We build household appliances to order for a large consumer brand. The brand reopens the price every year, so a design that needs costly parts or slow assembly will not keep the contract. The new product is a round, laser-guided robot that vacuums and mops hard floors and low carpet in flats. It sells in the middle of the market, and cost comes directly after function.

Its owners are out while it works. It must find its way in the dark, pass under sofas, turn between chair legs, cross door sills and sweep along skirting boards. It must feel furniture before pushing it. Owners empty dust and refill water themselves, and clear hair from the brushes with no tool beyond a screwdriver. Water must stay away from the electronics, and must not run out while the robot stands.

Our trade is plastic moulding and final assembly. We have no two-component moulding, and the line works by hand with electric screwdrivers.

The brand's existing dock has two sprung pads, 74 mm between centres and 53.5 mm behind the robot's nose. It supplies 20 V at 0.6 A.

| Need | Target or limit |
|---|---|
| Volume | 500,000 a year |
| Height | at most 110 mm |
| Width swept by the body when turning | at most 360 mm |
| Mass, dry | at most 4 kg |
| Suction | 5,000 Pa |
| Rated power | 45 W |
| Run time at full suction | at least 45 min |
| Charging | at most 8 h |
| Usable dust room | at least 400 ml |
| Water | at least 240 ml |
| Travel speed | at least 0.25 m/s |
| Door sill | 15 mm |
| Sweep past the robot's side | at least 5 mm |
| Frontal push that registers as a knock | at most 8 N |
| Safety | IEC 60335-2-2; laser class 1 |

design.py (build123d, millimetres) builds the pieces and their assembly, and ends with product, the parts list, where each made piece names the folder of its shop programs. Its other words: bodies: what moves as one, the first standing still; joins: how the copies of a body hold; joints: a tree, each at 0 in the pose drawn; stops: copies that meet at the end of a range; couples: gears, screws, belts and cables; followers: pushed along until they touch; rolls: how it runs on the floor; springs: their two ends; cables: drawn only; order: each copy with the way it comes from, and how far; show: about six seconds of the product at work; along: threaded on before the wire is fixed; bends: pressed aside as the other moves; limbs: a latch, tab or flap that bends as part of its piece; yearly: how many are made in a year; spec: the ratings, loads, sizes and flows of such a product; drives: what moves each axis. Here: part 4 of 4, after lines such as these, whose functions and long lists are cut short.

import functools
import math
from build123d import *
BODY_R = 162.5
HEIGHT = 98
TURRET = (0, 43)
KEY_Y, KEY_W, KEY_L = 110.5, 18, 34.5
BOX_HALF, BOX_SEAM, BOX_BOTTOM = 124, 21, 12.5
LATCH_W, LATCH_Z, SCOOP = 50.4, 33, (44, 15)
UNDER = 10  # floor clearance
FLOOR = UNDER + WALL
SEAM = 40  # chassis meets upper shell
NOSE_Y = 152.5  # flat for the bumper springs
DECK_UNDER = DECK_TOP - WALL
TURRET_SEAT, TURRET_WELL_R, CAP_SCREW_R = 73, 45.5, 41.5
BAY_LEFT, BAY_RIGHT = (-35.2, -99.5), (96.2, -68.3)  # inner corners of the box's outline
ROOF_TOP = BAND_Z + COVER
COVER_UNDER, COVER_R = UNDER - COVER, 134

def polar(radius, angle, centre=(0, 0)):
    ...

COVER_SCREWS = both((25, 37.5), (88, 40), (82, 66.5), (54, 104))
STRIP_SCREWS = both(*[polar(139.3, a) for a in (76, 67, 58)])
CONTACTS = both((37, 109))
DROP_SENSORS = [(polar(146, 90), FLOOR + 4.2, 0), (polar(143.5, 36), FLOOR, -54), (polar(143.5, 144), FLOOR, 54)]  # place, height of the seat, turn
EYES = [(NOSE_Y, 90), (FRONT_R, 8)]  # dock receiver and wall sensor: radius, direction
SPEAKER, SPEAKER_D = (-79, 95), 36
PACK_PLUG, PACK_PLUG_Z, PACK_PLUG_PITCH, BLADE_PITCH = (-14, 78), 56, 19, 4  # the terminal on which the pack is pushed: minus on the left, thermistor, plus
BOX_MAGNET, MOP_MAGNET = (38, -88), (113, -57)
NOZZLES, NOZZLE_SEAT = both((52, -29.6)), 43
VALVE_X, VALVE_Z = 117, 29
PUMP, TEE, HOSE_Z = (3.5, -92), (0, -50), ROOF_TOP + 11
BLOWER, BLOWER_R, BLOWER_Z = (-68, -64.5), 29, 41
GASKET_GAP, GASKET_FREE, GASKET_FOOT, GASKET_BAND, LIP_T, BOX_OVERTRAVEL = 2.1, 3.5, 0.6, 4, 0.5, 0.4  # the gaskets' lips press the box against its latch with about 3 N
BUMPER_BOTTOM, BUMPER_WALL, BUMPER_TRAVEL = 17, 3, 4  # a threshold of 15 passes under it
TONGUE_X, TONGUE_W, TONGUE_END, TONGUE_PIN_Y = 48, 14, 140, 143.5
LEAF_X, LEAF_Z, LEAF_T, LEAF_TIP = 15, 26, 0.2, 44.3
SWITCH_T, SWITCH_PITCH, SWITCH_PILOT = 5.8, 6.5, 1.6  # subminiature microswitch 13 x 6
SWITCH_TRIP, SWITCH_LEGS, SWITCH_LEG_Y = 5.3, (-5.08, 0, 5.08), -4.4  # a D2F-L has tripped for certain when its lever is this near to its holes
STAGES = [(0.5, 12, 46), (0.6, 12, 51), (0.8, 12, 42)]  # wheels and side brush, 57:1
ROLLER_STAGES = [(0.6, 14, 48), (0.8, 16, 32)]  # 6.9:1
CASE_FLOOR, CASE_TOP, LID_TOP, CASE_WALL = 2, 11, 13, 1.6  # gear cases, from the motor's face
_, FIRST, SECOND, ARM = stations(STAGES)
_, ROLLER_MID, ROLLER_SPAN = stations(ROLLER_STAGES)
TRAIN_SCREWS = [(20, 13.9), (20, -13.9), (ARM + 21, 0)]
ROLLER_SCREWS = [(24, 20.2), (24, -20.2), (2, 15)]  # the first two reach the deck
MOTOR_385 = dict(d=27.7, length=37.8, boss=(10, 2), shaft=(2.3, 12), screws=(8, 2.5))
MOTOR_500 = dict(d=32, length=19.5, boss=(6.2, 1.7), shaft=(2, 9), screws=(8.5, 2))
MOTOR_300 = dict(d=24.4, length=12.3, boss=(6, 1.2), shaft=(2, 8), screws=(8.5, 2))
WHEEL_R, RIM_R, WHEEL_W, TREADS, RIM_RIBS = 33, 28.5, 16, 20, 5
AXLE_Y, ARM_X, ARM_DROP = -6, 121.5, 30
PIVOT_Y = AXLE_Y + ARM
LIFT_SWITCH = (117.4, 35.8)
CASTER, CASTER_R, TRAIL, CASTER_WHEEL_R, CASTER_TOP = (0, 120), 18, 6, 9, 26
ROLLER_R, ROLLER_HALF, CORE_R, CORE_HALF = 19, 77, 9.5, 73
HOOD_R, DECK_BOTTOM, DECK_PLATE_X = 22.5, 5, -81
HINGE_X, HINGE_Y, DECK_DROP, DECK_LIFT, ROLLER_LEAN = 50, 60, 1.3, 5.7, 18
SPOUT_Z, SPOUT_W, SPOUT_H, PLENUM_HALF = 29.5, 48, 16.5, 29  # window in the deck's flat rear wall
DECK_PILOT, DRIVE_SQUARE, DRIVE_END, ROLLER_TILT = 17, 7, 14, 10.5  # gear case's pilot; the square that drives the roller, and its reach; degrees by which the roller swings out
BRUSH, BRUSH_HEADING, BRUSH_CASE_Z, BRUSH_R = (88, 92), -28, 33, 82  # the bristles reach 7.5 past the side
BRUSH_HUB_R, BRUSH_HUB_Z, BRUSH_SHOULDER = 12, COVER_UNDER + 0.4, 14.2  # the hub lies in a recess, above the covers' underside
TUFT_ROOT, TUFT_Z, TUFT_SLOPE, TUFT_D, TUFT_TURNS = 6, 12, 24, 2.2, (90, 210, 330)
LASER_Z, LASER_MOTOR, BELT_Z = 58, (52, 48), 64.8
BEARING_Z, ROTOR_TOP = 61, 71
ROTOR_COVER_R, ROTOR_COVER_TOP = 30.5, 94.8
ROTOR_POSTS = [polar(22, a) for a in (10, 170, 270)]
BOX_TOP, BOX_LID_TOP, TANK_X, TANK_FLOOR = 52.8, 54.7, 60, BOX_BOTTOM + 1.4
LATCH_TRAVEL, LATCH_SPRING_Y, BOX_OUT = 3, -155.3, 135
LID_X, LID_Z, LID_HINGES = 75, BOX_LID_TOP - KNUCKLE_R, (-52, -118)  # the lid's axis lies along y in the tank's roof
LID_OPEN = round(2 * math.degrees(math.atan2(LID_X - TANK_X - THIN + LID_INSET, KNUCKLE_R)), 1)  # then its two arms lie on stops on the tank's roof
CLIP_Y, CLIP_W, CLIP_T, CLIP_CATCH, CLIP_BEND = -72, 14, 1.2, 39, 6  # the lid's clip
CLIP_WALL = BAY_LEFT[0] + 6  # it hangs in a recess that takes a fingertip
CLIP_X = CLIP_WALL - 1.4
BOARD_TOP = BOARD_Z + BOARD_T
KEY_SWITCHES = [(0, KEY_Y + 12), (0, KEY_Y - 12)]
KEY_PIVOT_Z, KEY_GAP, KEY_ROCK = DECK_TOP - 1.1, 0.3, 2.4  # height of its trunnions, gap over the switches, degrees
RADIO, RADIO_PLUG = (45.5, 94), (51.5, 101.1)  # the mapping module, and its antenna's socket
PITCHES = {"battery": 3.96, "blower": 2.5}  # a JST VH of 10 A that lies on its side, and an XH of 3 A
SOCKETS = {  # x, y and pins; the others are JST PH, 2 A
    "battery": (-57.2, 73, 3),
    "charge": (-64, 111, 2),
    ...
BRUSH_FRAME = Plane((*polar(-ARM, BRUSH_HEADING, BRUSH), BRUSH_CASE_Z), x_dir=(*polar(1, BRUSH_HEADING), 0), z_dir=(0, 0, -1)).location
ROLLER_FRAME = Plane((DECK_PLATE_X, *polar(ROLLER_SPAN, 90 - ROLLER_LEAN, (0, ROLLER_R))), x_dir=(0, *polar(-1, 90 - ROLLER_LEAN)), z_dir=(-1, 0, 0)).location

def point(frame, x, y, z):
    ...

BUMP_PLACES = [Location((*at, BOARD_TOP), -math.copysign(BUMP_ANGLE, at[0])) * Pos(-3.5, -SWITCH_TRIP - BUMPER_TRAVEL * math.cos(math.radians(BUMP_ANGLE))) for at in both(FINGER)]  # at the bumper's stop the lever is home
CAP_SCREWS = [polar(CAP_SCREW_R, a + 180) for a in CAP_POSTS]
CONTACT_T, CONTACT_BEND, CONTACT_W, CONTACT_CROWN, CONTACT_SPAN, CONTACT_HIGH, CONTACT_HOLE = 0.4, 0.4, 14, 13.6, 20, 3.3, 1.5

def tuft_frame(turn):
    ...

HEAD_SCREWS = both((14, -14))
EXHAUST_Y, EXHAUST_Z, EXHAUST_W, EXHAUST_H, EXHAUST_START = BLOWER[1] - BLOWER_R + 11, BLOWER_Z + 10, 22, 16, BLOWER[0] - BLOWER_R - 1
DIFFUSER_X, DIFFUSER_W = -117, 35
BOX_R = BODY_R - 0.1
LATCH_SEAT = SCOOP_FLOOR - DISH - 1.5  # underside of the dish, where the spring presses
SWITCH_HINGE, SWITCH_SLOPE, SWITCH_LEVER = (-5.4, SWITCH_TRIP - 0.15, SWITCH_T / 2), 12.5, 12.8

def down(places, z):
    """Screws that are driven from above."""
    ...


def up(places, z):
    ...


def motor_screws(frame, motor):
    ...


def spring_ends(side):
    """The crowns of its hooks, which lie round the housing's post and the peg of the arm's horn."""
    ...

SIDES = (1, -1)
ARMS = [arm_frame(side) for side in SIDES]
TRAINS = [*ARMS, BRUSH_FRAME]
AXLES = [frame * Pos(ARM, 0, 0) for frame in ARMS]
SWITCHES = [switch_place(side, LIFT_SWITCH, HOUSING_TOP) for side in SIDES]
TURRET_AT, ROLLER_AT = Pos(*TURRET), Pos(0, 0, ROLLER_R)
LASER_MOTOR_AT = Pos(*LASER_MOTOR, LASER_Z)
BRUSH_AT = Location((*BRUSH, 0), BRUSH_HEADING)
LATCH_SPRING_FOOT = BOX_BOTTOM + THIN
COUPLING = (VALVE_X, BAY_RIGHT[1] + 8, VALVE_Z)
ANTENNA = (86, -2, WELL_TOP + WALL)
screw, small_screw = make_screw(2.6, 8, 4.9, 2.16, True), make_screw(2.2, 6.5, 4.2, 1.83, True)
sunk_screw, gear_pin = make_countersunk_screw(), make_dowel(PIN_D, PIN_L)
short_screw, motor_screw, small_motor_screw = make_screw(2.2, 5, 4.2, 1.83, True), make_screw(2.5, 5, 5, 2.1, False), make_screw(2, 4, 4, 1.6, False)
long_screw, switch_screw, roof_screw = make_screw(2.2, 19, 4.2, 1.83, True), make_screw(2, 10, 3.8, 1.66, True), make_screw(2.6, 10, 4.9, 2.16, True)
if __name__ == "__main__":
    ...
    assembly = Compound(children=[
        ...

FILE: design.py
        *[place * sunk_screw for place in up(COVER_SCREWS, COVER_UNDER)],  # Cover screw
        *[place * sunk_screw for place in up(STRIP_SCREWS, COVER_UNDER)],  # Strip screw
        up([BRUSH], BRUSH_HUB_Z)[0] * sunk_screw,  # Side brush screw-1
        *[frame * Pos(x, y, LID_TOP) * small_screw for frame in TRAINS for x, y in TRAIN_SCREWS],  # Lid screw
        ROLLER_FRAME * Pos(*ROLLER_SCREWS[2], LID_TOP) * small_screw,  # Lid screw-10
        *[ROLLER_FRAME * Pos(x, y, LID_TOP) * long_screw for x, y in ROLLER_SCREWS[:2]],  # Gear case screw
        *[TURRET_AT * place * small_screw for place in down(CAP_SCREWS, TURRET_SEAT + 2)],  # Cap screw
        *[TURRET_AT * place * small_screw for place in down(ROTOR_POSTS, ROTOR_COVER_TOP - 2.4) + down(HEAD_SCREWS, ROTOR_TOP + 5.2)],  # Rotor screw
        *[place * motor_screw for frame in (*ARMS, ROLLER_FRAME) for place in motor_screws(frame, MOTOR_385)],  # Motor screw
        *[place * small_motor_screw for place in motor_screws(BRUSH_FRAME, MOTOR_500) + motor_screws(LASER_MOTOR_AT, MOTOR_300)],  # Small motor screw
    ])


# The product

WHITE, BLACK, NATURAL, ORANGE, SMOKE = "#f4f4f4 plastic", "black plastic", "#ece8dc plastic", "#e2502c plastic", "#9c9ca8 plastic"
ABOVE, BELOW, AHEAD, BEHIND, RIGHT, LEFT = (0, 0, 1), (0, 0, -1), (0, 1, 0), (0, -1, 0), (1, 0, 0), (-1, 0, 0)


def made(material, finish, *names, **more):
    return {name: {"folder": name.lower().replace(" ", "_"), "material": material, "finish": finish, **more} for name in names}


def bought(what, material, finish, grams, *names, **more):
    return {name: {"bought": what, "material": material, "finish": finish, "grams": grams, **more} for name in names}


def standard(what, *names):
    return {name: {"bought": what} for name in names}


def motor_pieces(name, what, motor, grams):
    apart, d = motor["screws"]
    threads = [{"male": False, "d": d, "pitch": 0.45 if d > 2 else 0.4, "from": [0, y, 0], "to": [0, y, -3]} for y in (apart, -apart)]
    return {**bought(what, "steel", "zinc steel", grams, name, threads=threads), **bought(what, "steel", "steel", round(motor["length"] / 25, 1), f"{name} shaft")}


def copies(name, *numbers):
    return [f"{name}-{n}" for n in numbers]


def first(count):
    return range(1, count + 1)


def axis_of(frame):
    return tuple(round(v, 6) for v in frame.z_axis.direction)


def hinge(name, on, at, axis, **more):
    return {"name": name, "type": "hinge", "on": on, "moves": name, "at": at, "axis": axis, **more}


def slide(name, on, at, axis, end, start=0, **more):
    return {"name": name, "type": "slide", "on": on, "moves": name, "at": at, "axis": axis, "range": [start, end], **more}


def put(names, way=None, travel=30, **more):
    return {"put": [names] if isinstance(names, str) else names, **({"from": way, "travel": travel} if way else {}), **more}


def group(name, *steps):
    return {"group": name, "steps": list(steps)}


def opposite(way):
    return tuple(-v for v in way)


WHEEL_MOTOR = "brushed DC motor 385, 12 V, 9500 rpm, with knurled shaft and Hall encoder"
MICROSWITCH, ANGLED_SWITCH, TACT_SWITCH = "D2F-L lever switch, 3 A", "D2F-L-A lever switch with angled board terminals, 3 A", "PTS645 key switch 6 x 6 x 5, 1.6 N, 50 mA"
BLOWER_UNIT = "brushless suction motor with centrifugal blower 14.4 V 30 W, 35000 rpm, 5000 Pa, with driver and speed output"
PIECES = {
    **made("PC-ABS V0", WHITE, "Chassis", "Upper shell", "Bottom cover", "Bay roof"),
    **made("PC-ABS", WHITE, "Bumper", "Bumper strip", "Right wheel housing", "Left wheel housing", "Brush deck"),
    **made("ABS", WHITE, "Top panel", "Turret cap", "Cleaning tool", "Side brush hub"),
    **made("ABS", BLACK, "Wheel hub", "Laser base", "Laser rotor", "Suction duct", "Exhaust duct", "Roller core", "Drive plug", "Idle plug"),
    **made("ABS", SMOKE, "Mop plate", "Roller cover", "Idle cap"),
    **made("PC", SMOKE, "Box body", "Box tray", "Box lid"),
    **made("PA6-GF30", NATURAL, "Right wheel arm", "Left wheel arm", "Arm lid"),
    **made("PA6-GF30", BLACK, "Roller gear case", "Roller gear lid", "Side brush case", "Side brush lid"),
    **made("ABS", ORANGE, "Latch"),
    **made("ABS", "#a8321c plastic", "Rotor cover"),
    **made("PC", "#b9bcc4 plastic", "Key"),
    **made("PC", "#1c1418 plastic", "Sensor pane"),
    **made("PC V0", "#d8dcdc plastic", "Board shield"),
    **made("acetal (POM)", NATURAL, "Wheel pinion", "Side brush pinion", "Roller pinion", "Second gear", "Roller drive gear", "Motor pulley", "Caster fork"),
    **made("PA6", NATURAL, "First gear", "Axle gear", "Side brush gear", "Roller step gear"),
    **made("PA6", BLACK, "Caster roller"),
    **made("TPE", "black rubber", "Tyre", "Floor lip"),
    **made("TPU", "#e2502c rubber", "Roller blade"),
    **made("silicone", "dark grey rubber", "Throat", "Blower mount", "Fill plug", "Tank grommet", "Lid seal", "Inlet gasket", "Outlet gasket"),
    **made("rubber EPDM", "dark grey rubber", "Dust flap"),
    **made("foam", "black", "Exhaust foam", "Filter gasket", "Battery pad", "Key pad", "Pump pad"),
    **made("felt", "grey", "Felt washer"),
    **made("fabric", "light grey", "Mop pad"),
    **made("cold-heading steel C10C", "nickel", "Wheel axle", "Caster stem"),
    **made("stainless spring steel 301", "stainless steel", "Bumper spring", flexible=True),
    **made("stainless steel 304", "stainless steel", "Wheel spring", "Latch spring"),
    **made("brass C260", "nickel", "Charging contact"),
    **made("FR4", "green", "Main board"),
    **motor_pieces("Wheel motor", WHEEL_MOTOR, MOTOR_385, 75),
    **bought(WHEEL_MOTOR, "FR4", "green", 2, "Encoder board"),
    **bought(WHEEL_MOTOR, "ferrite", "dark grey", 2, "Encoder magnet"),
    **motor_pieces("Roller motor", "RS-385PH motor, 12 V, 9500 rpm, 6 W, with knurled shaft", MOTOR_385, 75),
    **motor_pieces("Side brush motor", "RF-500TB motor, 12 V, 8000 rpm, 2 W, with knurled shaft", MOTOR_500, 45),
    **motor_pieces("Laser motor", "RF-300EA motor, 5 V, 3900 rpm, 0.4 W, with knurled shaft", MOTOR_300, 22),
    **bought(BLOWER_UNIT, "PBT-GF30", BLACK, 140, "Blower"),
    **bought(BLOWER_UNIT, "PBT-GF30", NATURAL, 30, "Impeller"),
    **bought("micro diaphragm water pump 5 V 1 W", "acetal (POM)", NATURAL, 18, "Pump"),
    **bought("hose elbow 3 mm with bulkhead shank", "ABS", NATURAL, 0.4, "Water coupling"),
    **bought("check valve with 3 mm barbs, opens at 3 kPa", "PP", NATURAL, 0.4, "Check valve"),
    **bought("hose tee for 2 x 4 hose", "ABS", NATURAL, 0.3, "Hose tee"),
    **bought("lithium-ion battery pack 14.4 V 3200 mAh, four 18650 cells, with protection and thermistor", "steel", "#e8c838 plastic", 210, "Battery"),
    **bought("battery blade terminal, 3 poles, 10 A", "brass", "nickel", 2, "Battery terminal"),
    **bought("voice speaker 3616, 8 ohm, 2 W", "zinc steel", "zinc steel", 26, "Speaker"),
    **bought("self-adhesive film antenna 2.4 GHz", "polyimide", "black", 0.5, "Antenna"),
    **bought("Hall switch board 3.3 V", "FR4", "green", 0.2, "Detector"),
    **bought("stainless blade 7 x 8 x 0.4", "stainless steel 420", "stainless steel", 0.15, "Tool blade"),
    **standard("MAGNET 6x3", "Magnet"),
    **bought("infrared drop sensor module 3.3 V", "PC", "#30282c plastic", 2, "Drop sensor"),
    **bought("infrared dock receiver module 3.3 V", "PC", BLACK, 2, "Dock receiver"),
    **bought("infrared wall sensor module 3.3 V", "PC", BLACK, 2, "Wall sensor"),
    **bought("laser triangulation ranging head 5 V, class 1, with optical data link", "PC", BLACK, 22, "Ranging head"),
    **bought("slotted light gate 3.3 V", "PC", BLACK, 0.5, "Light gate"),
    **bought("infrared data receiver 3.3 V, photodiode with amplifier, 230 kbit/s", "FR4", "green", 0.4, "Data receiver"),
    **bought("induction power transmitter 5 V, coil 9 x 14 with its oscillator", "copper", "copper", 3, "Fixed coil"),
    **bought("induction power receiver 5 V, coil 16 x 21 with its rectifier", "copper", "copper", 6, "Turning coil"),
    **bought(MICROSWITCH, "pbt", BLACK, 0.5, "Microswitch"),
    **bought(MICROSWITCH, "stainless steel 301", "stainless steel", 0.1, "Microswitch lever"),
    **bought(ANGLED_SWITCH, "pbt", BLACK, 0.5, "Bumper switch"),
    **bought(ANGLED_SWITCH, "stainless steel 301", "stainless steel", 0.1, "Bumper switch lever"),
    **bought(TACT_SWITCH, "pa6", BLACK, 0.25, "Key switch"),
    **bought(TACT_SWITCH, "pom", "grey plastic", 0.03, "Key switch button"),
    **bought("sintered bronze bush 4 x 8 x 4", "sintered bronze", "bronze", 1, "Axle bush"),
    **bought("sintered bronze bush 10 x 14 x 4", "sintered bronze", "bronze", 2, "Roller bush"),
    **bought("round drive belt 1.5 mm, endless, 200 long", "polyurethane", "black rubber", 0.4, "Laser belt", flexible=True),
    **bought("pleated HEPA filter cassette 80 x 26 x 20", "ABS", "white", 14, "Filter"),
    **bought("nylon mesh pre-filter in a frame 80 x 26 x 2", "PA6", "white", 2, "Pre-filter"),
    **bought("self-adhesive vent membrane 8 mm on a nylon backing, passes air and holds water", "PA6", "white", 0.02, "Tank vent"),
    **bought("hook-and-loop fastener 80 x 12, self-adhesive hook side and sew-on loop side", "PA6", "white", 0.3, "Hook tape", "Loop tape"),
    **bought("nylon strip brush 144 x 11", "PA6", "black", 2, "Bristle strip"),
    **bought("nylon bristle tuft 2.2 x 78", "PA6", "black", 0.3, "Bristle tuft", flexible=True),
    **bought("countersunk thread-forming screw 2.6 x 10", "steel", "zinc steel", 0.4, "Cover screw", "Strip screw", "Side brush screw", threads=[{"male": True, "d": 2.6, "pitch": -1.1, "from": [0, 0, -1.3], "to": [0, 0, -10]}]),
    **bought("pin 2.5 x 20, knurled at one end", "stainless steel 304", "stainless steel", 0.8, "Caster pin"),
    **standard("BEARING 6805", "Laser bearing inner", "Laser bearing outer"),
    **standard("BEARING 683", "Idle bearing inner", "Idle bearing outer"),
    **standard("ORING 3.2x0.8", "Caster ring"),
    **standard("ISO2338 2x12", "Gear pin"),
    **standard("ISO2338 3x12", "Idle pin"),
    **standard("ISO2338 2x20", "Lid pin"),
    **standard("TAPPING 2.6x8", "Shell screw", "Housing screw", "Side brush drive screw", "Blower screw", "Laser screw", "Board screw"),
    **standard("TAPPING 2.6x10", "Roof screw"),
    **standard("TAPPING 2.2x6.5", "Lid screw", "Cap screw", "Rotor screw", "Sensor screw", "Terminal screw"),
    **standard("TAPPING 2.2x5", "Spring screw"),
    **standard("TAPPING 2x10", "Switch screw"),
    **standard("TAPPING 2.2x19", "Gear case screw"),
    **standard("ISO7045 M2.5x5", "Motor screw"),  # with a locking patch
    **standard("ISO7045 M2x4", "Small motor screw"),  # with a locking patch
}

BODIES = {
    "chassis": ["Chassis-1"],
    "bumper": ["Bumper-1", *copies("Sensor pane", 1, 2)],
    "key": ["Key-1"],
    "power button": ["Key switch button-1"],
    "home button": ["Key switch button-2"],
    "caster swivel": ["Caster fork-1", "Caster stem-1", "Caster ring-1", "Caster pin-1"],
    "caster roller": ["Caster roller-1"],
    "brush deck": ["Brush deck-1", "Roller cover-1", "Floor lip-1", "Roller gear case-1", "Roller gear lid-1", "Roller motor-1", "Roller bush-1", "Gear pin-7", "Idle cap-1", "Idle bearing outer-1", "Lid screw-10", *copies("Gear case screw", 1, 2), *copies("Motor screw", 5, 6)],
    "roller": ["Roller core-1", "Roller drive gear-1", "Drive plug-1", "Idle plug-1", "Idle pin-1", "Idle bearing inner-1", *copies("Roller blade", 1, 2), *copies("Bristle strip", 1, 2), *copies("Felt washer", 1, 2)],
    "roller step gear": ["Roller step gear-1"],
    "roller motor": ["Roller motor shaft-1", "Roller pinion-1"],
    "side brush": ["Side brush gear-1", "Side brush hub-1", "Side brush screw-1", *copies("Bristle tuft", 1, 2, 3)],
    "laser": ["Laser rotor-1", "Rotor cover-1", "Ranging head-1", "Laser bearing inner-1", "Turning coil-1", *copies("Rotor screw", *first(5))],
    "laser motor": ["Laser motor shaft-1", "Motor pulley-1"],
    "blower": ["Impeller-1"],
    "box": ["Box body-1", "Box tray-1", "Latch spring-1", "Dust flap-1", "Filter-1", "Pre-filter-1", "Filter gasket-1", "Fill plug-1", "Tank vent-1", "Tank grommet-1", "Check valve-1", *copies("Lid pin", 1, 2)],
    "lid": ["Box lid-1", "Lid seal-1", "Magnet-1", "Cleaning tool-1", "Tool blade-1"],
    "latch": ["Latch-1"],
}
JOINTS = [
    slide("bumper", "chassis", (0, TONGUE_PIN_Y, BUMPER_BOTTOM + 1), BEHIND, BUMPER_TRAVEL),  # it also yaws on its two pins, so that a knock at one side trips that side's switch
    hinge("key", "chassis", (0, KEY_Y, KEY_PIVOT_Z), RIGHT, range=[-KEY_ROCK, KEY_ROCK]),
    *[slide(name, "chassis", (*at, BOARD_TOP + 5), BELOW, 0.25) for name, at in zip(("power button", "home button"), KEY_SWITCHES)],
    hinge("caster swivel", "chassis", (*CASTER, CASTER_TOP + 5), ABOVE),
    hinge("caster roller", "caster swivel", (CASTER[0], CASTER[1] - TRAIL, CASTER_WHEEL_R), RIGHT),
    hinge("brush deck", "chassis", (0, HINGE_Y, ROLLER_R), LEFT, range=[-DECK_DROP, DECK_LIFT], holds_by="load", lifted=True),  # the floor carries it
    hinge("roller", "brush deck", (0, 0, ROLLER_R), LEFT),  # turns as the wheels do, and throws the dirt back against the lip
    hinge("roller step gear", "brush deck", point(ROLLER_FRAME, ROLLER_MID, 0, 6), LEFT),
    hinge("roller motor", "brush deck", point(ROLLER_FRAME, 0, 0, 0), LEFT),
    hinge("side brush", "chassis", point(BRUSH_FRAME, ARM, 0, LID_TOP), ABOVE),
    hinge("laser", "chassis", (*TURRET, BEARING_Z + 3.5), ABOVE),
    hinge("laser motor", "chassis", (*LASER_MOTOR, LASER_Z), ABOVE),
    hinge("blower", "chassis", (*BLOWER, BLOWER_Z + 22), BELOW),  # clockwise from above, toward its outlet
    slide("box", "chassis", (0, -100, BOX_SEAM), BEHIND, BOX_OUT, -BOX_OVERTRAVEL, comes_out=True, after={"latch": LATCH_TRAVEL}),
    slide("latch", "box", (0, -BOX_R + 3, LATCH_Z + 10), BELOW, LATCH_TRAVEL),
    hinge("lid", "box", (LID_X, sum(LID_HINGES) / 2, LID_Z), AHEAD, range=[0, LID_OPEN], holds_by="hand", after={"box": BOX_OUT, "lid clip": CLIP_BEND}),
]
LIMBS = [{"name": "lid clip", "of": "Box lid-1", "box": [(BAY_LEFT[0], CLIP_Y - CLIP_W, CLIP_CATCH - 7), (CLIP_WALL, CLIP_Y + CLIP_W, BOX_TOP - 0.1)], "at": (CLIP_X - CLIP_T / 2, CLIP_Y, BOX_TOP - 0.1), "axis": AHEAD, "range": [0, CLIP_BEND], "after": {"box": BOX_OUT}}]
COUPLES = [
    {"follows": "roller step gear", "drive": "roller", "ratio": -ROLLER_STAGES[1][2] / ROLLER_STAGES[1][1], "between": ["Roller step gear-1", "Roller drive gear-1"]},
    {"follows": "roller motor", "drive": "roller step gear", "ratio": -ROLLER_STAGES[0][2] / ROLLER_STAGES[0][1], "between": ["Roller pinion-1", "Roller step gear-1"]},
    {"follows": "laser motor", "drive": "laser", "between": ["Motor pulley-1", "Laser rotor-1"], "belt": "Laser belt-1"},
]
STOPS = [
    {"joint": "bumper", "at": 0, "between": ["Bumper-1", "Bumper strip-1"]},
    {"joint": "bumper", "at": BUMPER_TRAVEL, "between": ["Bumper-1", "Chassis-1"]},
    {"joint": "brush deck", "at": -DECK_DROP, "between": ["Brush deck-1", "Bottom cover-1"]},
    {"joint": "brush deck", "at": DECK_LIFT, "between": ["Brush deck-1", "Chassis-1"]},
    {"joint": "box", "at": -BOX_OVERTRAVEL, "between": ["Box tray-1", "Chassis-1"]},
    {"joint": "latch", "at": 0, "between": ["Latch-1", "Box body-1"]},
    {"joint": "latch", "at": LATCH_TRAVEL, "between": ["Latch-1", "Box tray-1"]},
    *[{"joint": "lid", "at": angle, "between": ["Box lid-1", "Box body-1"]} for angle in (0, LID_OPEN)],
]
FOLLOWERS = [{"joint": name, "between": [f"Key switch button-{n}", "Key-1"], "toward": -1} for n, name in ((1, "power button"), (2, "home button"))]
SPRINGS = [
    {"copy": "Latch spring-1", "from": ["box", (0, LATCH_SPRING_Y, LATCH_SPRING_FOOT)], "to": ["latch", (0, LATCH_SPRING_Y, LATCH_SEAT)]},
    *[{"copy": f"Bumper spring-{n}", "from": ["chassis", (side * LEAF_X, NOSE_Y, LEAF_Z)], "to": ["bumper", (side * LEAF_TIP, round(math.sqrt((BODY_R - BUMPER_WALL) ** 2 - LEAF_TIP**2), 1), LEAF_Z)]} for n, side in zip((1, 2), SIDES)],
]
JOINS = [
    ["Top panel-1", "Upper shell-1", "snap"],
    ["Mop plate-1", "Chassis-1", "snap"],
    *[[name, "Mop plate-1", "glue"] for name in copies("Hook tape", *first(4))],
    *[[name, "Mop pad-1", "sew"] for name in copies("Loop tape", *first(4))],  # with these the cloth peels off the plate for washing
    ["Speaker-1", "Chassis-1", "glue"],
    ["Antenna-1", "Chassis-1", "glue"],
    ["Detector-1", "Bay roof-1", "glue"],  # the glue also covers board and joints, against leaked water
    ["Detector-2", "Chassis-1", "glue"],  # likewise
    ["Magnet-1", "Box lid-1", "glue"],
    ["Magnet-2", "Mop plate-1", "glue"],
    ["Cleaning tool-1", "Box lid-1", "press"],
    ["Tool blade-1", "Cleaning tool-1", "glue"],
    ["Battery pad-1", "Battery-1", "glue"],
    ["Pump pad-1", "Upper shell-1", "glue"],
    ["Key pad-1", "Upper shell-1", "glue"],
    ["Inlet gasket-1", "Throat-1", "press"],
    ["Outlet gasket-1", "Chassis-1", "press"],
    ["Filter gasket-1", "Filter-1", "glue"],
    ["Throat-1", "Chassis-1", "press"],  # each end is buttoned into its window like a grommet
    ["Suction duct-1", "Chassis-1", "glue"],  # the bead seals it to the floor and the bay's wall
    ["Blower mount-1", "Suction duct-1", "press"],
    ["Exhaust duct-1", "Blower-1", "glue"],
    ["Exhaust foam-1", "Exhaust duct-1", "press"],
    ["Hose tee-1", "Bay roof-1", "glue"],
    ["Water coupling-1", "Chassis-1", "glue"],
    ["Caster stem-1", "Caster fork-1", "press"],
    ["Caster pin-1", "Caster fork-1", "press"],
    ["Roller cover-1", "Brush deck-1", "snap"],
    ["Floor lip-1", "Roller cover-1", "snap"],
    ["Roller bush-1", "Roller gear case-1", "press"],
    ["Roller pinion-1", "Roller motor shaft-1", "press"],
    ["Drive plug-1", "Roller core-1", "glue"],
    ["Idle plug-1", "Roller core-1", "glue"],
    ["Felt washer-1", "Idle plug-1", "glue"],
    ["Felt washer-2", "Drive plug-1", "glue"],
    ["Idle pin-1", "Idle plug-1", "glue"],
    ["Idle bearing inner-1", "Idle pin-1", "press"],
    ["Idle bearing outer-1", "Idle cap-1", "glue"],
    ["Side brush pinion-1", "Side brush motor shaft-1", "press"],
    ["Laser bearing outer-1", "Laser base-1", "glue"],
    ["Laser bearing inner-1", "Laser rotor-1", "glue"],
    ["Fixed coil-1", "Laser base-1", "glue"],
    ["Turning coil-1", "Laser rotor-1", "glue"],
    ["Light gate-1", "Laser base-1", "glue"],
    ["Data receiver-1", "Laser base-1", "glue"],
    ["Motor pulley-1", "Laser motor shaft-1", "press"],
    ["Box tray-1", "Box body-1", "weld"],  # ultrasonic, all round the tank
    ["Lid seal-1", "Box lid-1", "press"],
    *[[name, "Box body-1", "glue"] for name in copies("Lid pin", 1, 2)],
    ["Tank vent-1", "Box body-1", "glue"],
    ["Dust flap-1", "Box body-1", "glue"],  # along its upper edge only
    ["Fill plug-1", "Box body-1", "press"],
    ["Tank grommet-1", "Box body-1", "press"],
    ["Check valve-1", "Tank grommet-1", "press"],
    *[[name, "Bumper-1", "glue"] for name in copies("Sensor pane", 1, 2)],
    *[[name, "Main board-1", "solder"] for name in copies("Key switch", 1, 2) + copies("Bumper switch", 1, 2)],
    *[[name, "Roller core-1", "glue"] for name in copies("Roller blade", 1, 2)],
    *[[name, "Roller core-1", "glue"] for name in copies("Bristle strip", 1, 2)],
    *[[name, "Side brush hub-1", "glue"] for name in copies("Bristle tuft", 1, 2, 3)],
]

DRIVES = [
    {"joint": "roller", "by": ["Roller motor-1", "Roller motor shaft-1"], "rated": 0.04, "peak": 0.1, "speed": 7200},
    {"joint": "side brush", "by": ["Side brush motor-1", "Side brush motor shaft-1"], "rated": 0.035, "peak": 0.1, "speed": 780},
    {"joint": "laser", "by": ["Laser motor-1", "Laser motor shaft-1"], "rated": 0.0027, "peak": 0.008, "speed": 1980},
    {"joint": "blower", "by": ["Blower-1", "Impeller-1"], "rated": 0.0065, "peak": 0.012, "speed": 210000},
]


def add_train(n, name, on, axis, output, rotor):
    """The three stages between a motor and its output."""
    members = [(name, output), (f"{name} second gear", f"Second gear-{n}"), (f"{name} first gear", f"First gear-{n}"), (f"{name} motor", rotor[0])]
    for (drive, driver), (follows, follower), station, (_, pinion, wheel) in zip(members, members[1:], (SECOND, FIRST, 0), STAGES[::-1]):
        BODIES[follows] = [follower] if station else rotor
        JOINTS.append(hinge(follows, on, point(TRAINS[n - 1], station, 0, 6 if station else 0), axis))
        COUPLES.append({"follows": follows, "drive": drive, "ratio": -wheel / pinion, "between": [follower, driver]})


def add_switch(name, place, lever, pusher):
    BODIES[name] = [lever]
    JOINTS.append(hinge(name, "chassis", point(place, *SWITCH_HINGE), opposite(axis_of(place)), range=[0, SWITCH_SLOPE]))
    FOLLOWERS.append({"joint": name, "between": [lever, pusher], "toward": -1})


def gearing_steps(n, way, output):
    """Pins and gears of a three-stage train, from its open side."""
    return [put(copies("Gear pin", 2 * n - 1, 2 * n), way, 15), put(f"First gear-{n}", way, 15), output, put(f"Second gear-{n}", way, 15)]


ARM_STEPS = []
for n, side, hand in ((1, 1, "Right"), (2, -1, "Left")):
    arm, wheel, case, housing = f"{hand.lower()} arm", f"{hand.lower()} wheel", f"{hand} wheel arm-1", f"{hand} wheel housing-1"
    out, inward = (side, 0, 0), (-side, 0, 0)
    bushes, pins, motor_screw_pair, lid_screws = copies("Axle bush", 2 * n - 1, 2 * n), copies("Gear pin", 2 * n - 1, 2 * n), copies("Motor screw", 2 * n - 1, 2 * n), copies("Lid screw", 3 * n - 2, 3 * n - 1, 3 * n)
    BODIES[arm] = [case, f"Arm lid-{n}", f"Wheel motor-{n}", f"Encoder board-{n}", *bushes, *pins, *motor_screw_pair, *lid_screws]
    BODIES[wheel] = [f"Wheel axle-{n}", f"Axle gear-{n}", f"Wheel hub-{n}", f"Tyre-{n}"]
    JOINTS += [hinge(arm, "chassis", (side * ARM_X, PIVOT_Y, WHEEL_R), RIGHT, range=[0, ARM_DROP], lifted=True), hinge(wheel, arm, point(AXLES[n - 1], 0, 0, -4.5), LEFT)]
    add_train(n, wheel, arm, LEFT, f"Axle gear-{n}", [f"Wheel pinion-{n}", f"Wheel motor shaft-{n}", f"Encoder magnet-{n}"])
    add_switch(f"{hand.lower()} lift switch", SWITCHES[n - 1], f"Microswitch lever-{n}", case)
    add_switch(f"{hand.lower()} bumper switch", BUMP_PLACES[n - 1], f"Bumper switch lever-{n}", "Bumper-1")
    STOPS += [{"joint": arm, "at": angle, "between": [case, housing]} for angle in (0, ARM_DROP)]
    SPRINGS.append({"copy": f"Wheel spring-{n}", "from": ["chassis", tuple(spring_ends(side)[0])], "to": [arm, tuple(spring_ends(side)[1])]})
    DRIVES.append({"joint": wheel, "by": [f"Wheel motor-{n}", f"Wheel motor shaft-{n}"], "rated": 0.3, "peak": 0.59, "speed": 520})
    JOINS += [[name, case, "press"] for name in bushes]
    JOINS += [[f"{a}-{n}", f"{b}-{n}", "press"] for a, b in (("Wheel pinion", "Wheel motor shaft"), ("Axle gear", "Wheel axle"), ("Wheel hub", "Wheel axle"), ("Tyre", "Wheel hub"))]
    ARM_STEPS += [
        group(f"{wheel} with tyre", put(f"Wheel hub-{n}"), put(f"Tyre-{n}", out, 20), put(f"Wheel axle-{n}", out, 20)),
        group(
            arm,
            put(case),
            put(bushes[0], out, 15),
            put(bushes[1], inward, 15),
            put([f"{name}-{n}" for name in ("Wheel motor", "Wheel motor shaft", "Encoder board", "Encoder magnet")], inward, 40),
            put(motor_screw_pair, out, 15),
            put(f"Wheel pinion-{n}", out, 15),
            put(f"@{wheel} with tyre", inward, 30),
            *gearing_steps(n, out, put(f"Axle gear-{n}", out, 15)),
            put(f"Arm lid-{n}", out, 15),
            put(lid_screws, out, 15),
        ),
        put(f"@{arm}", ABOVE, 70),
        put(housing, ABOVE, 45),
        put(copies("Housing screw", n, n + 2, n + 4), ABOVE),
        put([f"Microswitch-{n}", f"Microswitch lever-{n}"], ABOVE, 20),
        put(f"Switch screw-{n}", ABOVE, 20),
        put(f"Wheel spring-{n}", ABOVE, 20),
    ]
add_train(3, "side brush", "chassis", ABOVE, "Side brush gear-1", ["Side brush pinion-1", "Side brush motor shaft-1"])

ORDER = [
    put("Chassis-1"),
    put([*copies("Drop sensor", 1, 2, 3), "Battery terminal-1"], ABOVE, 60),
    put(copies("Sensor screw", 1, 2, 3) + copies("Terminal screw", 1, 2), ABOVE, 60),
    put(["Dock receiver-1", "Wall sensor-1", "Speaker-1", "Antenna-1", "Detector-2"], ABOVE, 60),
    put(copies("Bumper spring", 1, 2), AHEAD, 15),
    put(copies("Spring screw", 1, 2), AHEAD, 15),
    put("Water coupling-1", path=[(0, 8.5, 0), (0, 0, 40)]),
    put(["Inlet gasket-1", "Outlet gasket-1"], BEHIND, BOX_OUT),
    group("caster", put("Caster fork-1"), put("Caster roller-1", BELOW, 20), put("Caster pin-1", LEFT, 25), put("Caster stem-1", ABOVE, 15), put("Caster ring-1", ABOVE, 10)),
    put("@caster", BELOW, 45),
    *ARM_STEPS,
    group(
        "side brush drive",
        put("Side brush case-1"),
        put(["Side brush motor-1", "Side brush motor shaft-1"], ABOVE, 15),
        put(copies("Small motor screw", 1, 2), BELOW, 15),
        put("Side brush pinion-1", BELOW, 15),
        *gearing_steps(3, BELOW, put("Side brush gear-1", BELOW, 15)),
        put("Side brush lid-1", BELOW, 25),
        put(copies("Lid screw", 7, 8, 9), BELOW, 15),
    ),
    put("@side brush drive", ABOVE, 60),
    put(copies("Side brush drive screw", 1, 2, 3), ABOVE, 45),
    put("Suction duct-1", ABOVE, 50),
    put("Blower mount-1", ABOVE),
    group("blower with duct", put(["Blower-1", "Impeller-1"]), put("Exhaust duct-1", LEFT, 10), put("Exhaust foam-1", LEFT, 45)),
    put("@blower with duct", ABOVE),
    put(copies("Blower screw", 1, 2, 3), ABOVE),
    group(
        "roller gearbox",
        put("Roller gear case-1"),
        put(["Roller bush-1", "Gear pin-7"], LEFT, 20),
        put(["Roller motor-1", "Roller motor shaft-1"], RIGHT, 15),
        put(copies("Motor screw", 5, 6), LEFT, 15),
        put(["Roller pinion-1", "Roller drive gear-1"], LEFT, 30),
        put("Roller step gear-1", LEFT, 15),
        put("Roller gear lid-1", LEFT, 15),
        put("Lid screw-10", LEFT, 15),
    ),
    group(
        "main roller",
        put("Roller core-1"),
        put("Roller blade-1", ABOVE, 10),
        put("Roller blade-2", BELOW, 10),
        put("Bristle strip-1", AHEAD, 10),
        put("Bristle strip-2", BEHIND, 10),
        put("Drive plug-1", LEFT, 15),
        put("Felt washer-2", LEFT, 10),
        put("Idle plug-1", RIGHT, 15),
        put("Idle pin-1", RIGHT, 15),
        put("Felt washer-1", RIGHT, 10),
        put(["Idle bearing inner-1", "Idle bearing outer-1"], RIGHT, 10),
        put("Idle cap-1", RIGHT, 10),
    ),
    group("cover with lip", put("Roller cover-1"), put("Floor lip-1", ABOVE, 25)),
    group("deck", put("Brush deck-1"), put("@roller gearbox", LEFT, 50), put(copies("Gear case screw", 1, 2), LEFT, 25)),
    put("@deck", BELOW, 70),
    put("Throat-1", BEHIND, 140),  # squeezed together by hand to pass the window
    put("@main roller", path=[point(Rot(0, ROLLER_TILT, 0), 9.5, 0, 0), (0, 0, -45)], turn={"at": (DECK_PLATE_X + DRIVE_END - 1.5, 0, ROLLER_R), "axis": AHEAD, "angle": ROLLER_TILT}),
    put("@cover with lip", BELOW, 25),
    group("pack", put("Battery-1"), put("Battery pad-1", ABOVE, 10)),
    put("@pack", BELOW, 45),
    put(copies("Charging contact", 1, 2), BELOW, 10),
    put("Bottom cover-1", BELOW, 20),
    put(copies("Cover screw", *first(8)), BELOW, 15),
    put("Bay roof-1", ABOVE),
    put([*copies("Roof screw", *first(4)), "Pump-1", "Hose tee-1", "Detector-1"], ABOVE),
    group(
        "laser head",
        put("Laser rotor-1"),
        put("Turning coil-1", BELOW, 15),
        put("Ranging head-1", ABOVE, 25),
        put(copies("Rotor screw", 4, 5), ABOVE, 25),
        put("Rotor cover-1", ABOVE),
        put(copies("Rotor screw", 1, 2, 3), ABOVE, 15),
    ),
    group(
        "laser unit",
        put("Laser base-1"),
        put(["Laser bearing inner-1", "Laser bearing outer-1"], ABOVE, 15),
        put("Fixed coil-1", ABOVE, 15),
        put(["Light gate-1", "Data receiver-1"], BELOW, 10),
        put(["Laser motor-1", "Laser motor shaft-1"], BELOW, 15),
        put(copies("Small motor screw", 3, 4), ABOVE, 15),
        put("Motor pulley-1", ABOVE, 15),
        put("@laser head", ABOVE, 15),
        put("Laser belt-1", in_place="wound"),  # stretched over the rotor, then over the pulley
    ),
    put("@laser unit", ABOVE),
    put(copies("Laser screw", *first(4)), ABOVE, 45),
    group("board", put("Main board-1"), *[put([f"{name}-{n}", f"{name} {moving}-{n}"], ABOVE, 10) for name, moving in (("Key switch", "button"), ("Bumper switch", "lever")) for n in (1, 2)]),
    put("@board", ABOVE, 45),
    put("Board shield-1", ABOVE, 45),
    put(copies("Board screw", *first(4)), ABOVE, 45),
    group("tool", put("Cleaning tool-1"), put("Tool blade-1", ABOVE, 10)),
    group("lid with seal", put("Box lid-1"), put("Lid seal-1", BELOW, 10), put("Magnet-1", ABOVE, 10), put("@tool", ABOVE, 10), put("Lid pin-1", AHEAD, 20), put("Lid pin-2", BEHIND, 20)),
    group("filter", put("Filter-1"), put("Filter gasket-1", AHEAD, 10)),
    group(
        "box",
        put("Box body-1"),
        put("Tank grommet-1", AHEAD, 45),
        put("Check valve-1", path=[(0, -5, 0), (0, 0, -20)]),
        put("Latch-1", BELOW, 40),
        put("Latch spring-1", BELOW, 20),
        put("Box tray-1", BELOW, 20),
        put("Dust flap-1", path=[(0, -3, 0), (0, 0, 35)]),
        put("@filter", ABOVE, 35),
        put("Pre-filter-1", ABOVE, 35),
        put(["Fill plug-1", "Tank vent-1"], ABOVE, 10),
        put("@lid with seal", ABOVE, 25),
    ),
    put("@box", BEHIND, BOX_OUT),
    group("shell", put("Upper shell-1"), put("Pump pad-1", BELOW, 40), put("Key pad-1", ABOVE, 10)),
    put("@shell", ABOVE, 60),
    put(copies("Shell screw", *first(8)), BELOW, 70),
    put(copies("Shell screw", 9, 10, 11, 12), ABOVE),
    put(["Turret cap-1", "Key-1"], ABOVE, 35),
    put(copies("Cap screw", 1, 2, 3), ABOVE),
    put("Top panel-1", ABOVE, 35),
    group("bumper with panes", put("Bumper-1"), *[put(f"Sensor pane-{n}", (*polar(1, direction), 0), 10) for n, (_, direction) in zip((1, 2), EYES)]),
    put("@bumper with panes", AHEAD, 170),
    put("Bumper strip-1", BELOW, 20),
    put(copies("Strip screw", *first(6)), BELOW, 15),
    group("side brush", put("Side brush hub-1"), *[put(f"Bristle tuft-{n}", axis_of(BRUSH_AT * tuft_frame(turn)), 12) for n, turn in enumerate(TUFT_TURNS, 1)]),
    put("@side brush", BELOW, 15),
    put("Side brush screw-1", BELOW, 15),
    group("cloth", put("Mop pad-1"), *[put([f"Loop tape-{n}", f"Hook tape-{n}"], ABOVE, 10) for n in first(4)]),
    group("mop", put("Mop plate-1"), put("Magnet-2", ABOVE, 10), put("@cloth", BELOW, 10)),
    put("@mop", BEHIND, 160),
]


def cable(d, finish, corners, on="chassis", to=None):
    """Straight runs between the corners, joined by bends of three and a half diameters; its last point may be on another body."""
    corners = [Vector(corner) for corner in corners]
    ways = [(b - a).normalized() for a, b in zip(corners, corners[1:])]
    points = [(on, corners[0], ways[0])]
    for corner, before, after in zip(corners[1:], ways, ways[1:]):
        reach = 3.5 * d * math.tan(math.radians(before.get_angle(after)) / 2)
        points += [(on, corner - before * reach, before), (on, corner + after * reach, after)]
    points.append((to or on, corners[-1], ways[-1]))
    return {"d": d, "finish": finish, "through": [[body, [round(v, 2) for v in at], [round(v, 4) for v in way]] for body, at, way in points]}


def twin(d, corners, terminals=(), across=RIGHT, **bodies):
    """A red and a black wire side by side; after the last corner they part for their terminals."""
    corners = [Vector(corner) for corner in corners]
    ways = [(b - a).normalized() for a, b in zip(corners, corners[1:])]
    shifts = [Vector(across) * (d / 2 + 0.05)]
    for before, after in zip(ways, [*ways[1:], ways[-1]]):
        shifts.append(shifts[-1] - before * shifts[-1].dot(before + after) / before.dot(before + after))
    ends = [[end] for end in sorted(map(Vector, terminals), key=shifts[-1].dot)] or [[], []]
    return [cable(d, finish, [corner + shift * side for corner, shift in zip(corners, shifts)] + end, **bodies) for finish, side, end in zip((RED, BLACK_WIRE), (-1, 1), ends)]


def lead(socket, pin, level, *corners):
    """A way that rises from that pin of a socket to the height level; corners without a height lie on that level."""
    x, y, pins = SOCKETS[socket]
    start = (x + math.copysign(PITCHES.get(socket, 2), x) * (pin - (pins + 1) / 2), y)
    return [(*start, BOARD_TOP), *[(*corner, level)[:3] for corner in (start, *corners)]]


def pack_lead(pin, d, finish):
    """From a blade of the pack's terminal to that pin of the battery's socket; the three bends lie one over the other."""
    (x, y, _), step = SOCKETS["battery"], pin - 2
    blade, level = (PACK_PLUG[0] + step * BLADE_PITCH, PACK_PLUG[1]), BOARD_TOP + 6.5 + 1.7 * step
    return cable(d, finish, [(*blade, PACK_PLUG_Z + 1.2), (*blade, level), (-38, 76 + 2 * step, level), (x, y + step * PITCHES["battery"], BOARD_TOP)])


def motor_terminals(frame, motor):
    return [point(frame, 0, side * motor["d"] / 3, -motor["length"] - 2) for side in SIDES]


def switch_terminals(place):
    return [point(place, x, SWITCH_LEG_Y, SWITCH_T / 2) for x in SWITCH_LEGS[::2]]


def side_leads(side, hand):
    def at(*corners):
        return [(side * x, *rest) for x, *rest in corners]

    drop, arm, encoder = DROP_SENSORS[1][0], f"{hand} arm", (PIVOT_Y + 10, WHEEL_R + 5)
    return [
        *twin(1.1, lead(f"{hand} wheel", 1.5, UPPER_RUN, *at((76.9, 54.5), (76.9, 54.5, 58), (76.9, *encoder))), to=arm),
        cable(1.4, WHITE_WIRE, lead(f"{hand} wheel", 4.5, UPPER_RUN, *at((80, 54.5), (79.5, 54.5, 58), (79.1, *encoder))), to=arm),
        *twin(0.8, lead(f"{hand} wheel", 7.5, LOWER_RUN, *at((107, 44), (110, 24), (LIFT_SWITCH[0] + 2, 24, 64))), switch_terminals(SWITCHES[side < 0])),
        cable(1.5, BLACK_WIRE, lead(f"{hand} corner", 2.5, UPPER_RUN, *at((104, 78), (104, 78, 55), (*drop, 36), (*drop, FLOOR + 5.5)))),
    ]


RED, BLACK_WIRE, WHITE_WIRE, HOSE = "red rubber", "black rubber", "white rubber", "#dfe6e6 rubber"
UPPER_RUN, LOWER_RUN = DECK_UNDER - 1.6, DECK_UNDER - 3.6
# Rails
#   +CELLS 14.4 V (16.8 full): the pack, through its protection, the blade terminal and the board's 8 A fuse; with the robot off it gives 0.05 mA
#   +BATT  +CELLS behind a MOSFET that the power key turns on and the controller holds; laid out for 4 A, 7.1 A with every drive at its limit; on a shunt the controller measures the current, and holds the total at 45 W, or 3.1 A
#   DOCK   20 V, 0.6 A: the two contacts and a 1 A fuse, to a charger chip that works by itself, even on a flat pack: 0.5 A, 16.8 V, thermistor, taper
#   +5V    step-down converter, 1 A, fed through diodes by +BATT or the dock: laser motor and power transmitter, pump, amplifier, 3.3 V converter
#   +3V3   0.5 A: controller, mapping module with radio, gyro, encoders and sensors
# Drivers and inputs, by socket; there are no brakes and no stop button: a lifted wheel or a key makes the controller cut the drivers
#   wheel       motor (DRV8870 bridge, limited to 1.3 A), Hall encoder, lift switch
#   corner      drop sensor; the bumper switch beside it is soldered to the board
#   roller      motor (DRV8870, limited to 1.65 A)
#   side brush  motor (low-side MOSFET on a shunt, by which the controller finds a stall and cuts it; resettable fuse of 0.35 A)
#   blower      +BATT, 2.1 A, with speed command and speed output; its driver is its own
#   laser       motor and power transmitter (low-side MOSFETs), light gate, data receiver; the ranging head is fed by induction
#   rear        pump (low-side MOSFET), box detector, mop detector
#   nose        dock receiver, front drop sensor
#   wall        wall sensor
#   speaker     class D amplifier
CONTACT_Z = UNDER - CONTACT_HIGH + CONTACT_T
CABLES = [
    pack_lead(1, 1.9, BLACK_WIRE),
    pack_lead(2, 0.8, WHITE_WIRE),
    pack_lead(3, 1.9, RED),
    cable(1.2, RED, lead("charge", 2, UPPER_RUN, (-80, 118), (-80, 118, 36), (-50, 112, 36), (*CONTACTS[1], 24), (*CONTACTS[1], CONTACT_Z))),
    cable(1.2, BLACK_WIRE, lead("charge", 1, LOWER_RUN, (-79, 120), (-79, 120, 39), (-28, 93, 39), (-10, 93, 17), (24, 93, 17), (30, 105, 17), (*CONTACTS[0], 17), (*CONTACTS[0], CONTACT_Z))),
    *side_leads(1, "right"),
    *side_leads(-1, "left"),
    *twin(1.1, lead("roller", 1.5, UPPER_RUN, (-60, 62), (-42, 34, 66), (-40, 14, 65)), motor_terminals(ROLLER_FRAME, MOTOR_385), to="brush deck"),
    *twin(1, lead("side brush", 1.5, UPPER_RUN, (86, 113.5), (86, 113.5, 54.8), (62, 111, 54.8)), motor_terminals(BRUSH_FRAME, MOTOR_500)),
    *twin(1.2, lead("blower", 1.5, UPPER_RUN, (-104.5, 56), (-104.5, -31), (BLOWER[0] + 2, -41, BLOWER_Z + 29.6), (BLOWER[0] + 2, BLOWER[1] + 14, BLOWER_Z + 29.6)), across=LEFT),
    cable(1.2, WHITE_WIRE, lead("blower", 3.5, UPPER_RUN, (-107.1, 57), (-107.1, -33), (BLOWER[0] - 2, -43.4, BLOWER_Z + 29.6), (BLOWER[0] - 2, BLOWER[1] + 14, BLOWER_Z + 29.6))),
    cable(0.8, RED, lead("laser", 1, UPPER_RUN, (53, 73), (63, 73), (70, 52.5), (70, 52.5, 44), (62, LASER_MOTOR[1] - 0.5, 44), motor_terminals(LASER_MOTOR_AT, MOTOR_300)[1])),  # shares the +5V pin with the coil's lead
    cable(0.8, BLACK_WIRE, lead("laser", 7, UPPER_RUN, (68.5, 53), (68.5, 53, 44), (62, LASER_MOTOR[1] + 1, 44), motor_terminals(LASER_MOTOR_AT, MOTOR_300)[0])),
    cable(1.2, BLACK_WIRE, lead("laser", 5, UPPER_RUN, (68, 38), (68, 29), (68, 29, 56), (38, 21, 56), (2.7, TURRET[1] - 24.6, LASER_Z - 1))),
    cable(1.2, WHITE_WIRE, lead("laser", 6, LOWER_RUN, (70.5, 38), (70.5, 26), (70.5, 26, 55.3), (38, 26, 55.3), (14, 30, 55.3), (2, TURRET[1] - 3, LASER_Z - 1.6))),
    *twin(0.6, lead("laser", 1.5, LOWER_RUN, (64, 33), (64, 33, 55.3), (38, 31, 55.3), (6.4, TURRET[1], 55.3), (6.4, TURRET[1], BEARING_Z + 1))),
    *twin(0.5, [(8, TURRET[1], BEARING_Z + 7), (3, TURRET[1], BEARING_Z + 7), (3, TURRET[1], ROTOR_TOP + 4)], across=AHEAD, on="laser"),
    *twin(0.8, lead("rear", 3.5, UPPER_RUN, (75, 40), (75, -80), (30, -116, ROOF_TOP + 7.5), (PUMP[0] + 6, PUMP[1] - 25, ROOF_TOP + 7.5))),
    cable(1.2, BLACK_WIRE, lead("rear", 1.5, UPPER_RUN, (70, 62), (72, 40), (72, -70), (BOX_MAGNET[0] - 3, BOX_MAGNET[1], LOWER_RUN - 2), (BOX_MAGNET[0] - 3, BOX_MAGNET[1], ROOF_TOP + 1))),
    cable(1.2, WHITE_WIRE, lead("rear", 5.5, LOWER_RUN, (74.4, 52), (88, 40), (105.5, 24, UPPER_RUN), (105.5, -36, UPPER_RUN), (MOP_MAGNET[0] - 3, MOP_MAGNET[1] + 1), (MOP_MAGNET[0] - 3, MOP_MAGNET[1] + 1, FLOOR + 1))),
    cable(1.5, BLACK_WIRE, lead("wall", 2.5, UPPER_RUN, (98, 64), (118, 38), (*polar(143, EYES[1][1]), LOWER_RUN), (*polar(148, EYES[1][1]), 52), (*polar(148, EYES[1][1]), SEAM))),
    cable(1.2, WHITE_WIRE, lead("nose", 1.5, UPPER_RUN, (-20, 125), (0, 136), (0, 136, 58), (0, 146, 48), (0, 146, SEAM))),
    cable(1.5, BLACK_WIRE, lead("nose", 4.5, LOWER_RUN, (-24, 126), (-9, 135), (-9, 135, 50), (-8.2, 145.5, 38), (-8.2, 145.5, DROP_SENSORS[0][1] + 5.5))),
    *twin(0.8, lead("speaker", 1.5, UPPER_RUN, (-87, 113.5), (-87, 113.5, 42), (*SPEAKER, 36), (*SPEAKER, FLOOR + 16))),
    cable(1.1, "grey rubber", [(*RADIO_PLUG, BOARD_TOP + 2), (RADIO_PLUG[0] + 4, RADIO_PLUG[1], BOARD_TOP + 3.8), (62, RADIO_PLUG[1], BOARD_TOP + 3.8), (72, 92, LOWER_RUN - 2), (72, 46, LOWER_RUN - 2), (ANTENNA[0], 30, 60), (ANTENNA[0], 15, ANTENNA[2] + 0.8)]),
    # Water hoses 2 x 4: tank to check valve, coupling to pump, pump to tee, tee to the two nozzles
    cable(4, HOSE, [(VALVE_X, BAY_RIGHT[1] - 20, VALVE_Z), (VALVE_X, BAY_RIGHT[1] - 29, VALVE_Z), (VALVE_X - 19, BAY_RIGHT[1] - 46, TANK_FLOOR + 1.9)], on="box"),
    cable(4, HOSE, [(*COUPLING[:2], VALVE_Z + 9), (*COUPLING[:2], HOSE_Z), (PUMP[0] + 3.5, COUPLING[1], HOSE_Z), (PUMP[0] + 3.5, PUMP[1] + 14, HOSE_Z)]),
    cable(4, HOSE, [(TEE[0], PUMP[1] + 14, HOSE_Z), (TEE[0], TEE[1] - 8, HOSE_Z)]),
    *[cable(4, HOSE, [(math.copysign(8, x), TEE[1], HOSE_Z), (math.copysign(20, x), TEE[1], HOSE_Z), (x, y, HOSE_Z + 1.5), (x, y, NOZZLE_SEAT + 6)]) for x, y in NOZZLES],
]

product = {
    "name": "Laser-guided robot vacuum and mop",
    "yearly": 500000,
    "pieces": PIECES,
    "bodies": BODIES,
    "joins": JOINS,
    "joints": JOINTS,
    "stops": STOPS,
    "couples": COUPLES,
    "followers": FOLLOWERS,
    "limbs": LIMBS,
    "springs": SPRINGS,
    "bends": [["Throat-1", "Brush deck-1"], ["Key pad-1", "Key-1"], ["Lid seal-1", "Box body-1"], ["Bristle tuft-3", "Right wheel arm-1"], ["Inlet gasket-1", "Box tray-1"], *[[gasket, "Box body-1"] for gasket in ("Inlet gasket-1", "Outlet gasket-1")]],
    "drives": DRIVES,
    "rolls": {"along": AHEAD, "wheels": [["right wheel", "Tyre-1"], ["left wheel", "Tyre-2"], ["caster roller", "Caster roller-1"]]},
    "cables": CABLES,
    "order": ORDER,
    "show": [
        {"move": {"key": -KEY_ROCK}, "seconds": 0.3},
        {"move": {"key": 0, "laser": 360, "blower": 1440}, "seconds": 0.7},
        {"move": {"roll": 400, "laser": 1800, "blower": 7200, "roller": 2880, "side brush": 1080}, "seconds": 2.5, "steady": True},
        {"move": {"bumper": BUMPER_TRAVEL, "laser": 1980}, "seconds": 0.3},
        {"move": {"bumper": 0, "roll": 300, "laser": 2520}, "seconds": 0.8},
        {"move": {"latch": LATCH_TRAVEL}, "seconds": 0.3},
        {"move": {"box": BOX_OUT}, "seconds": 0.9},
        {"move": {"lid clip": CLIP_BEND}, "seconds": 0.2},
        {"move": {"lid": 110}, "seconds": 0.7},
    ],
    "spec": {"size": [2 * BODY_R, None, HEIGHT], "grams": 3500, "volts": 14.4, "watts": 45, "flows": [{"of": "air", "bar": 0.05, "in": [0, -15, SPOUT_Z], "out": [DIFFUSER_X - 12, EXHAUST_Y + 6, EXHAUST_Z]}]},
}
